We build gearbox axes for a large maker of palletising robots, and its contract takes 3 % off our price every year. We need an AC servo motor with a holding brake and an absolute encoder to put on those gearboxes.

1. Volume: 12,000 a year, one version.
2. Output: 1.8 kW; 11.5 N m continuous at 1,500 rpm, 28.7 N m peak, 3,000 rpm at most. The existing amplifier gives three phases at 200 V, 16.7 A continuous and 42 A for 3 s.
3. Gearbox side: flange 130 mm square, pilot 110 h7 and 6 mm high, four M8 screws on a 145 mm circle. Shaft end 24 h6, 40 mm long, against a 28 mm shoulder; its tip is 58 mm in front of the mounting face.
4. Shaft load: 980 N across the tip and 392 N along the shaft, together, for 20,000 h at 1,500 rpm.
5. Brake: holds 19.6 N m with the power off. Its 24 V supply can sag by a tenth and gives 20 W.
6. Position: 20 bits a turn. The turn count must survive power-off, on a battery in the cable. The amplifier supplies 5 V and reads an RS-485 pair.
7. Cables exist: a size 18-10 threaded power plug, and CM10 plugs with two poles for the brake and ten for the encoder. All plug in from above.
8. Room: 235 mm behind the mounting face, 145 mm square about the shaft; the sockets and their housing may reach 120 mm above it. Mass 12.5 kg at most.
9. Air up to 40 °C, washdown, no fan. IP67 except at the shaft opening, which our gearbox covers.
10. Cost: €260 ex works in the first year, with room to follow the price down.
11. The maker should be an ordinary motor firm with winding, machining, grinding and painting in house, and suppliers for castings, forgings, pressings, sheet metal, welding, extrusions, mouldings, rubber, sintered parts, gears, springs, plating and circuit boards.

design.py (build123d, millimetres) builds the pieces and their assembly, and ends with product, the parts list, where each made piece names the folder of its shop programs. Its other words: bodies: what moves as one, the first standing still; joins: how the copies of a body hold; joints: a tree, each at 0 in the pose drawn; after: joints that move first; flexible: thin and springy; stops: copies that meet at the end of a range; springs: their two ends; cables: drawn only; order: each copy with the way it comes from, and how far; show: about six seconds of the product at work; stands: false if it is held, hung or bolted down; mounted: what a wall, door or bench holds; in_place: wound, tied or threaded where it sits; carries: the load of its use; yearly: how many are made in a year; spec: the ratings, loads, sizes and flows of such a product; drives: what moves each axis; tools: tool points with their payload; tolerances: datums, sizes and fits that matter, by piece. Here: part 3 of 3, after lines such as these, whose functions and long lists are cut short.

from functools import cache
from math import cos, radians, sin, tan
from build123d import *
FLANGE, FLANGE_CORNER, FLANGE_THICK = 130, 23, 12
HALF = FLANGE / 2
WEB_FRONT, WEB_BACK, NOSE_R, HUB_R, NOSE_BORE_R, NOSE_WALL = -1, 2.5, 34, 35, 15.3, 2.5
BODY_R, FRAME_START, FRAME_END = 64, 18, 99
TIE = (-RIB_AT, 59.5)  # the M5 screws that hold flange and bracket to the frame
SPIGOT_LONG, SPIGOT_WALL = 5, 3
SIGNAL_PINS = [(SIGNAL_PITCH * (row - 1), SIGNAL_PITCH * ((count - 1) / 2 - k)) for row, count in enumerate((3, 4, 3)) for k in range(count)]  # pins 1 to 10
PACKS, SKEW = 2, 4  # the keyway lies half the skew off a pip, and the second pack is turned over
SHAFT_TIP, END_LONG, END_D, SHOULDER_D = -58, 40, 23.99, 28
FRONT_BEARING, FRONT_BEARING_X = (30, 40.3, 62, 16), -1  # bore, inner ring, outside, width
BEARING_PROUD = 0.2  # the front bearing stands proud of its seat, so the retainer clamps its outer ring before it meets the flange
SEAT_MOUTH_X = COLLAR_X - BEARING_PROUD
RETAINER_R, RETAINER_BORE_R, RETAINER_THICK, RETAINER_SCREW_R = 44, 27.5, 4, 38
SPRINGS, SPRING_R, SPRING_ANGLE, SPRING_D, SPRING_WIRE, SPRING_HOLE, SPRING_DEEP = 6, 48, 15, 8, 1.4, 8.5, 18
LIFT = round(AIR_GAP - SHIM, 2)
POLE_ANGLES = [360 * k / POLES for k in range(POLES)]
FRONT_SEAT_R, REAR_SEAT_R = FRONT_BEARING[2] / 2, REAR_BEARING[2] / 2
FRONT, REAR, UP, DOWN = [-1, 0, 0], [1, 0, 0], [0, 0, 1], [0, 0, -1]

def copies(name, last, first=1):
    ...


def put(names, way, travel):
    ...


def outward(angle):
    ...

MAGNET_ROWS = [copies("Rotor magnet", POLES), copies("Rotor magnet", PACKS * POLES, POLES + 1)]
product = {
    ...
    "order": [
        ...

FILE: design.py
        {"group": "rotor", "steps": [
            {"put": ["Shaft-1"]},
            put("Balance ring-1", REAR, 170), put("Rotor key-1", UP, 25), put("@front rotor pack", REAR, 165), put("@rear rotor pack", REAR, 130), put("Balance ring-2", REAR, 100),
            *[put(name, outward(angle + SKEW / 2), 20) for name, angle in zip(MAGNET_ROWS[0], POLE_ANGLES)],
            *[put(name, outward(180 - angle - SKEW / 2), 20) for name, angle in zip(MAGNET_ROWS[1], POLE_ANGLES)],
            *[{"put": [name], "in_place": "wound"} for name in copies("Rotor band", PACKS)],
            put("Bearing retainer-1", FRONT, 80), put(["Front bearing inner-1", "Front bearing outer-1"], FRONT, 80), put("Front circlip-1", FRONT, 60),
            put("Hub key-1", UP, 40), put("Brake hub-1", REAR, 90), put("Hub circlip-1", REAR, 70),
            put(["Rear bearing inner-1", "Rear bearing outer-1"], REAR, 30), put("Rear circlip-1", REAR, 20)]},
        {"group": "brake spool", "steps": [
            {"put": ["Brake bobbin-1"]}, {"put": ["Brake coil-1"], "in_place": "wound"}, {"put": ["Coil tape-1"], "in_place": "wound"}, put("Coil header-1", UP, 10)]},
        {"group": "brake", "steps": [
            {"put": ["Brake core-1"]},
            put("@brake spool", FRONT, 30), {"put": ["Brake potting-1"], "in_place": "poured"}, put("Brake shim-1", FRONT, 10), put(copies("Brake spring", SPRINGS), FRONT, 25), put(copies("Brake spacer", 3), FRONT, 15),
            put("Brake armature-1", FRONT, 20), put("Friction disc-1", FRONT, 15), put("Brake plate-1", FRONT, 10),
            put(copies("Plate screw", 3), FRONT, 30)]},  # a square mandrel centres the disc meanwhile, and the springs keep it so
        {"group": "rear end", "steps": [
            {"put": ["Rear bracket-1"]},
            put("@brake", FRONT, 70), put(copies("M4 spring washer", 3), FRONT, 50), put(copies("Brake screw", 3), FRONT, 80), put("Frame O-ring-2", FRONT, 10)]},
        {"put": ["Front flange-1"]},
        put("Frame O-ring-1", REAR, 10), put("@rotor", REAR, 90),
        put(copies("Sealing washer", 4), FRONT, 60), put(copies("Retainer screw", 4), FRONT, 80),
        # The shaft stands between centres against the magnets' pull while the stator comes down
        put("@wound stator", REAR, 180), put(copies("M5 spring washer", 4), FRONT, 70), put(copies("Frame screw", 4), FRONT, 90),
        put("Encoder hub-1", REAR, 20), put("Set screw-1", UP, 70),
        # The rear bearing is 10 into its seat, and has centred the rotor, before the hub meets the disc; the shaft is turned until the squares match
        put("@rear end", REAR, 100), put(copies("M5 spring washer", 8, 5), REAR, 85), put(copies("Frame screw", 8, 5), REAR, 110),
        put("Wave washer-1", REAR, 20), put("Encoder base-1", REAR, 20), put(copies("Base screw", 3), REAR, 25),
        put("Count magnet-1", REAR, 10),
        {"group": "board", "steps": [{"put": ["Encoder board-1"]}, put(["Board socket-1", "Encoder plug-1"], REAR, 10)]},  # the plug comes later, on the cover's leads
        put("@board", REAR, 10), put("Shield lug-1", REAR, 10), put(copies("Board screw", 3), REAR, 15),  # the lug hangs on the cover's lead, so its screw goes in last
        {"group": "cover", "steps": [
            {"put": ["Encoder cover-1"]},
            put("Cover O-ring-1", FRONT, 10), put("Encoder gasket-1", UP, 20),
            put(["Encoder socket-1", *copies("Signal contact", len(SIGNAL_PINS))], UP, 25), put(copies("Tower screw", 4), UP, 20)]},
        put("@cover", REAR, 35), put(copies("Cover screw", 4), REAR, 40),
        # Each socket comes with its leads soldered on and threaded through its gaskets and riser; plugs and lug go in first
        put("Phase plug-1", UP, 35), put("Coil plug-1", UP, 30), put("Earth lug-1", UP, 15), put("M4 spring washer-4", UP, 15), put("Earth screw-1", UP, 20),
        put("Riser gasket-1", UP, 10), put("Socket riser-1", UP, 10), put("Power gasket-1", UP, 10), put(["Power socket-1", *copies("Power contact", 4)], UP, 15),
        put("Brake gasket-1", UP, 40), put(["Brake socket-1", *copies("Brake contact", 2)], UP, 40),
        put(copies("M3 washer", 8), UP, 35), put(copies("M3 spring washer", 8), UP, 35), put(copies("Riser screw", 4), UP, 45), put(copies("Box screw", 4), UP, 45),
        put("Rating plate-1", UP, 45), put("Approval label-1", [0, -1, 0], 10),
    ],
    "show": [{"move": {"brake": LIFT}, "seconds": 0.4}, {"move": {"shaft": 720}, "seconds": 2.4}, {"move": {"shaft": 630}, "seconds": 0.6},
             {"move": {"shaft": 540}, "seconds": 0.6}, {"move": {"shaft": 0}, "seconds": 1.8}, {"move": {"brake": 0}, "seconds": 0.4}],
    "carries": [{"on": ["Shaft-1"], "newtons": 980}],
    "stands": False,
    "mounted": ["Front flange-1"],
    # The bearing seat's mouth is faced with its shoulder in one set-up, so the outer ring always stands proud
    "tolerances": {"Front flange": {"datums": [[0, (RETAINER_BORE_R + FRONT_SEAT_R) / 2, FRONT_BEARING_X], [0, 0, FRAME_START + SPIGOT_LONG - 1], [*TIE, FLANGE_THICK]],
                                    "features": [{"at": [0, (FRONT_SEAT_R + HUB_R) / 2, SEAT_MOUTH_X], "place": BEARING_PROUD / 4, "ra": 1.6}]}},
    "spec": {"size": [270, 130, 170], "grams": 11000, "watts": 1800,
             "volts": 200,  # the winding's; the brake's 24 V and the encoder's 5 V come through their own sockets
             "ip": 67,  # but for the shaft's opening, which has no oil seal in this version
             "mates": [["Front flange-1", "PCD 145"]],
             "loads": [{"on": "Shaft-1", "newtons": 980, "way": DOWN, "at": [SHAFT_TIP, 0, HALF]}, {"on": "Shaft-1", "newtons": 392, "way": REAR, "at": [SHAFT_TIP, 0, HALF]},
                       {"joint": "shaft", "newton_metres": 28.7}]},
}
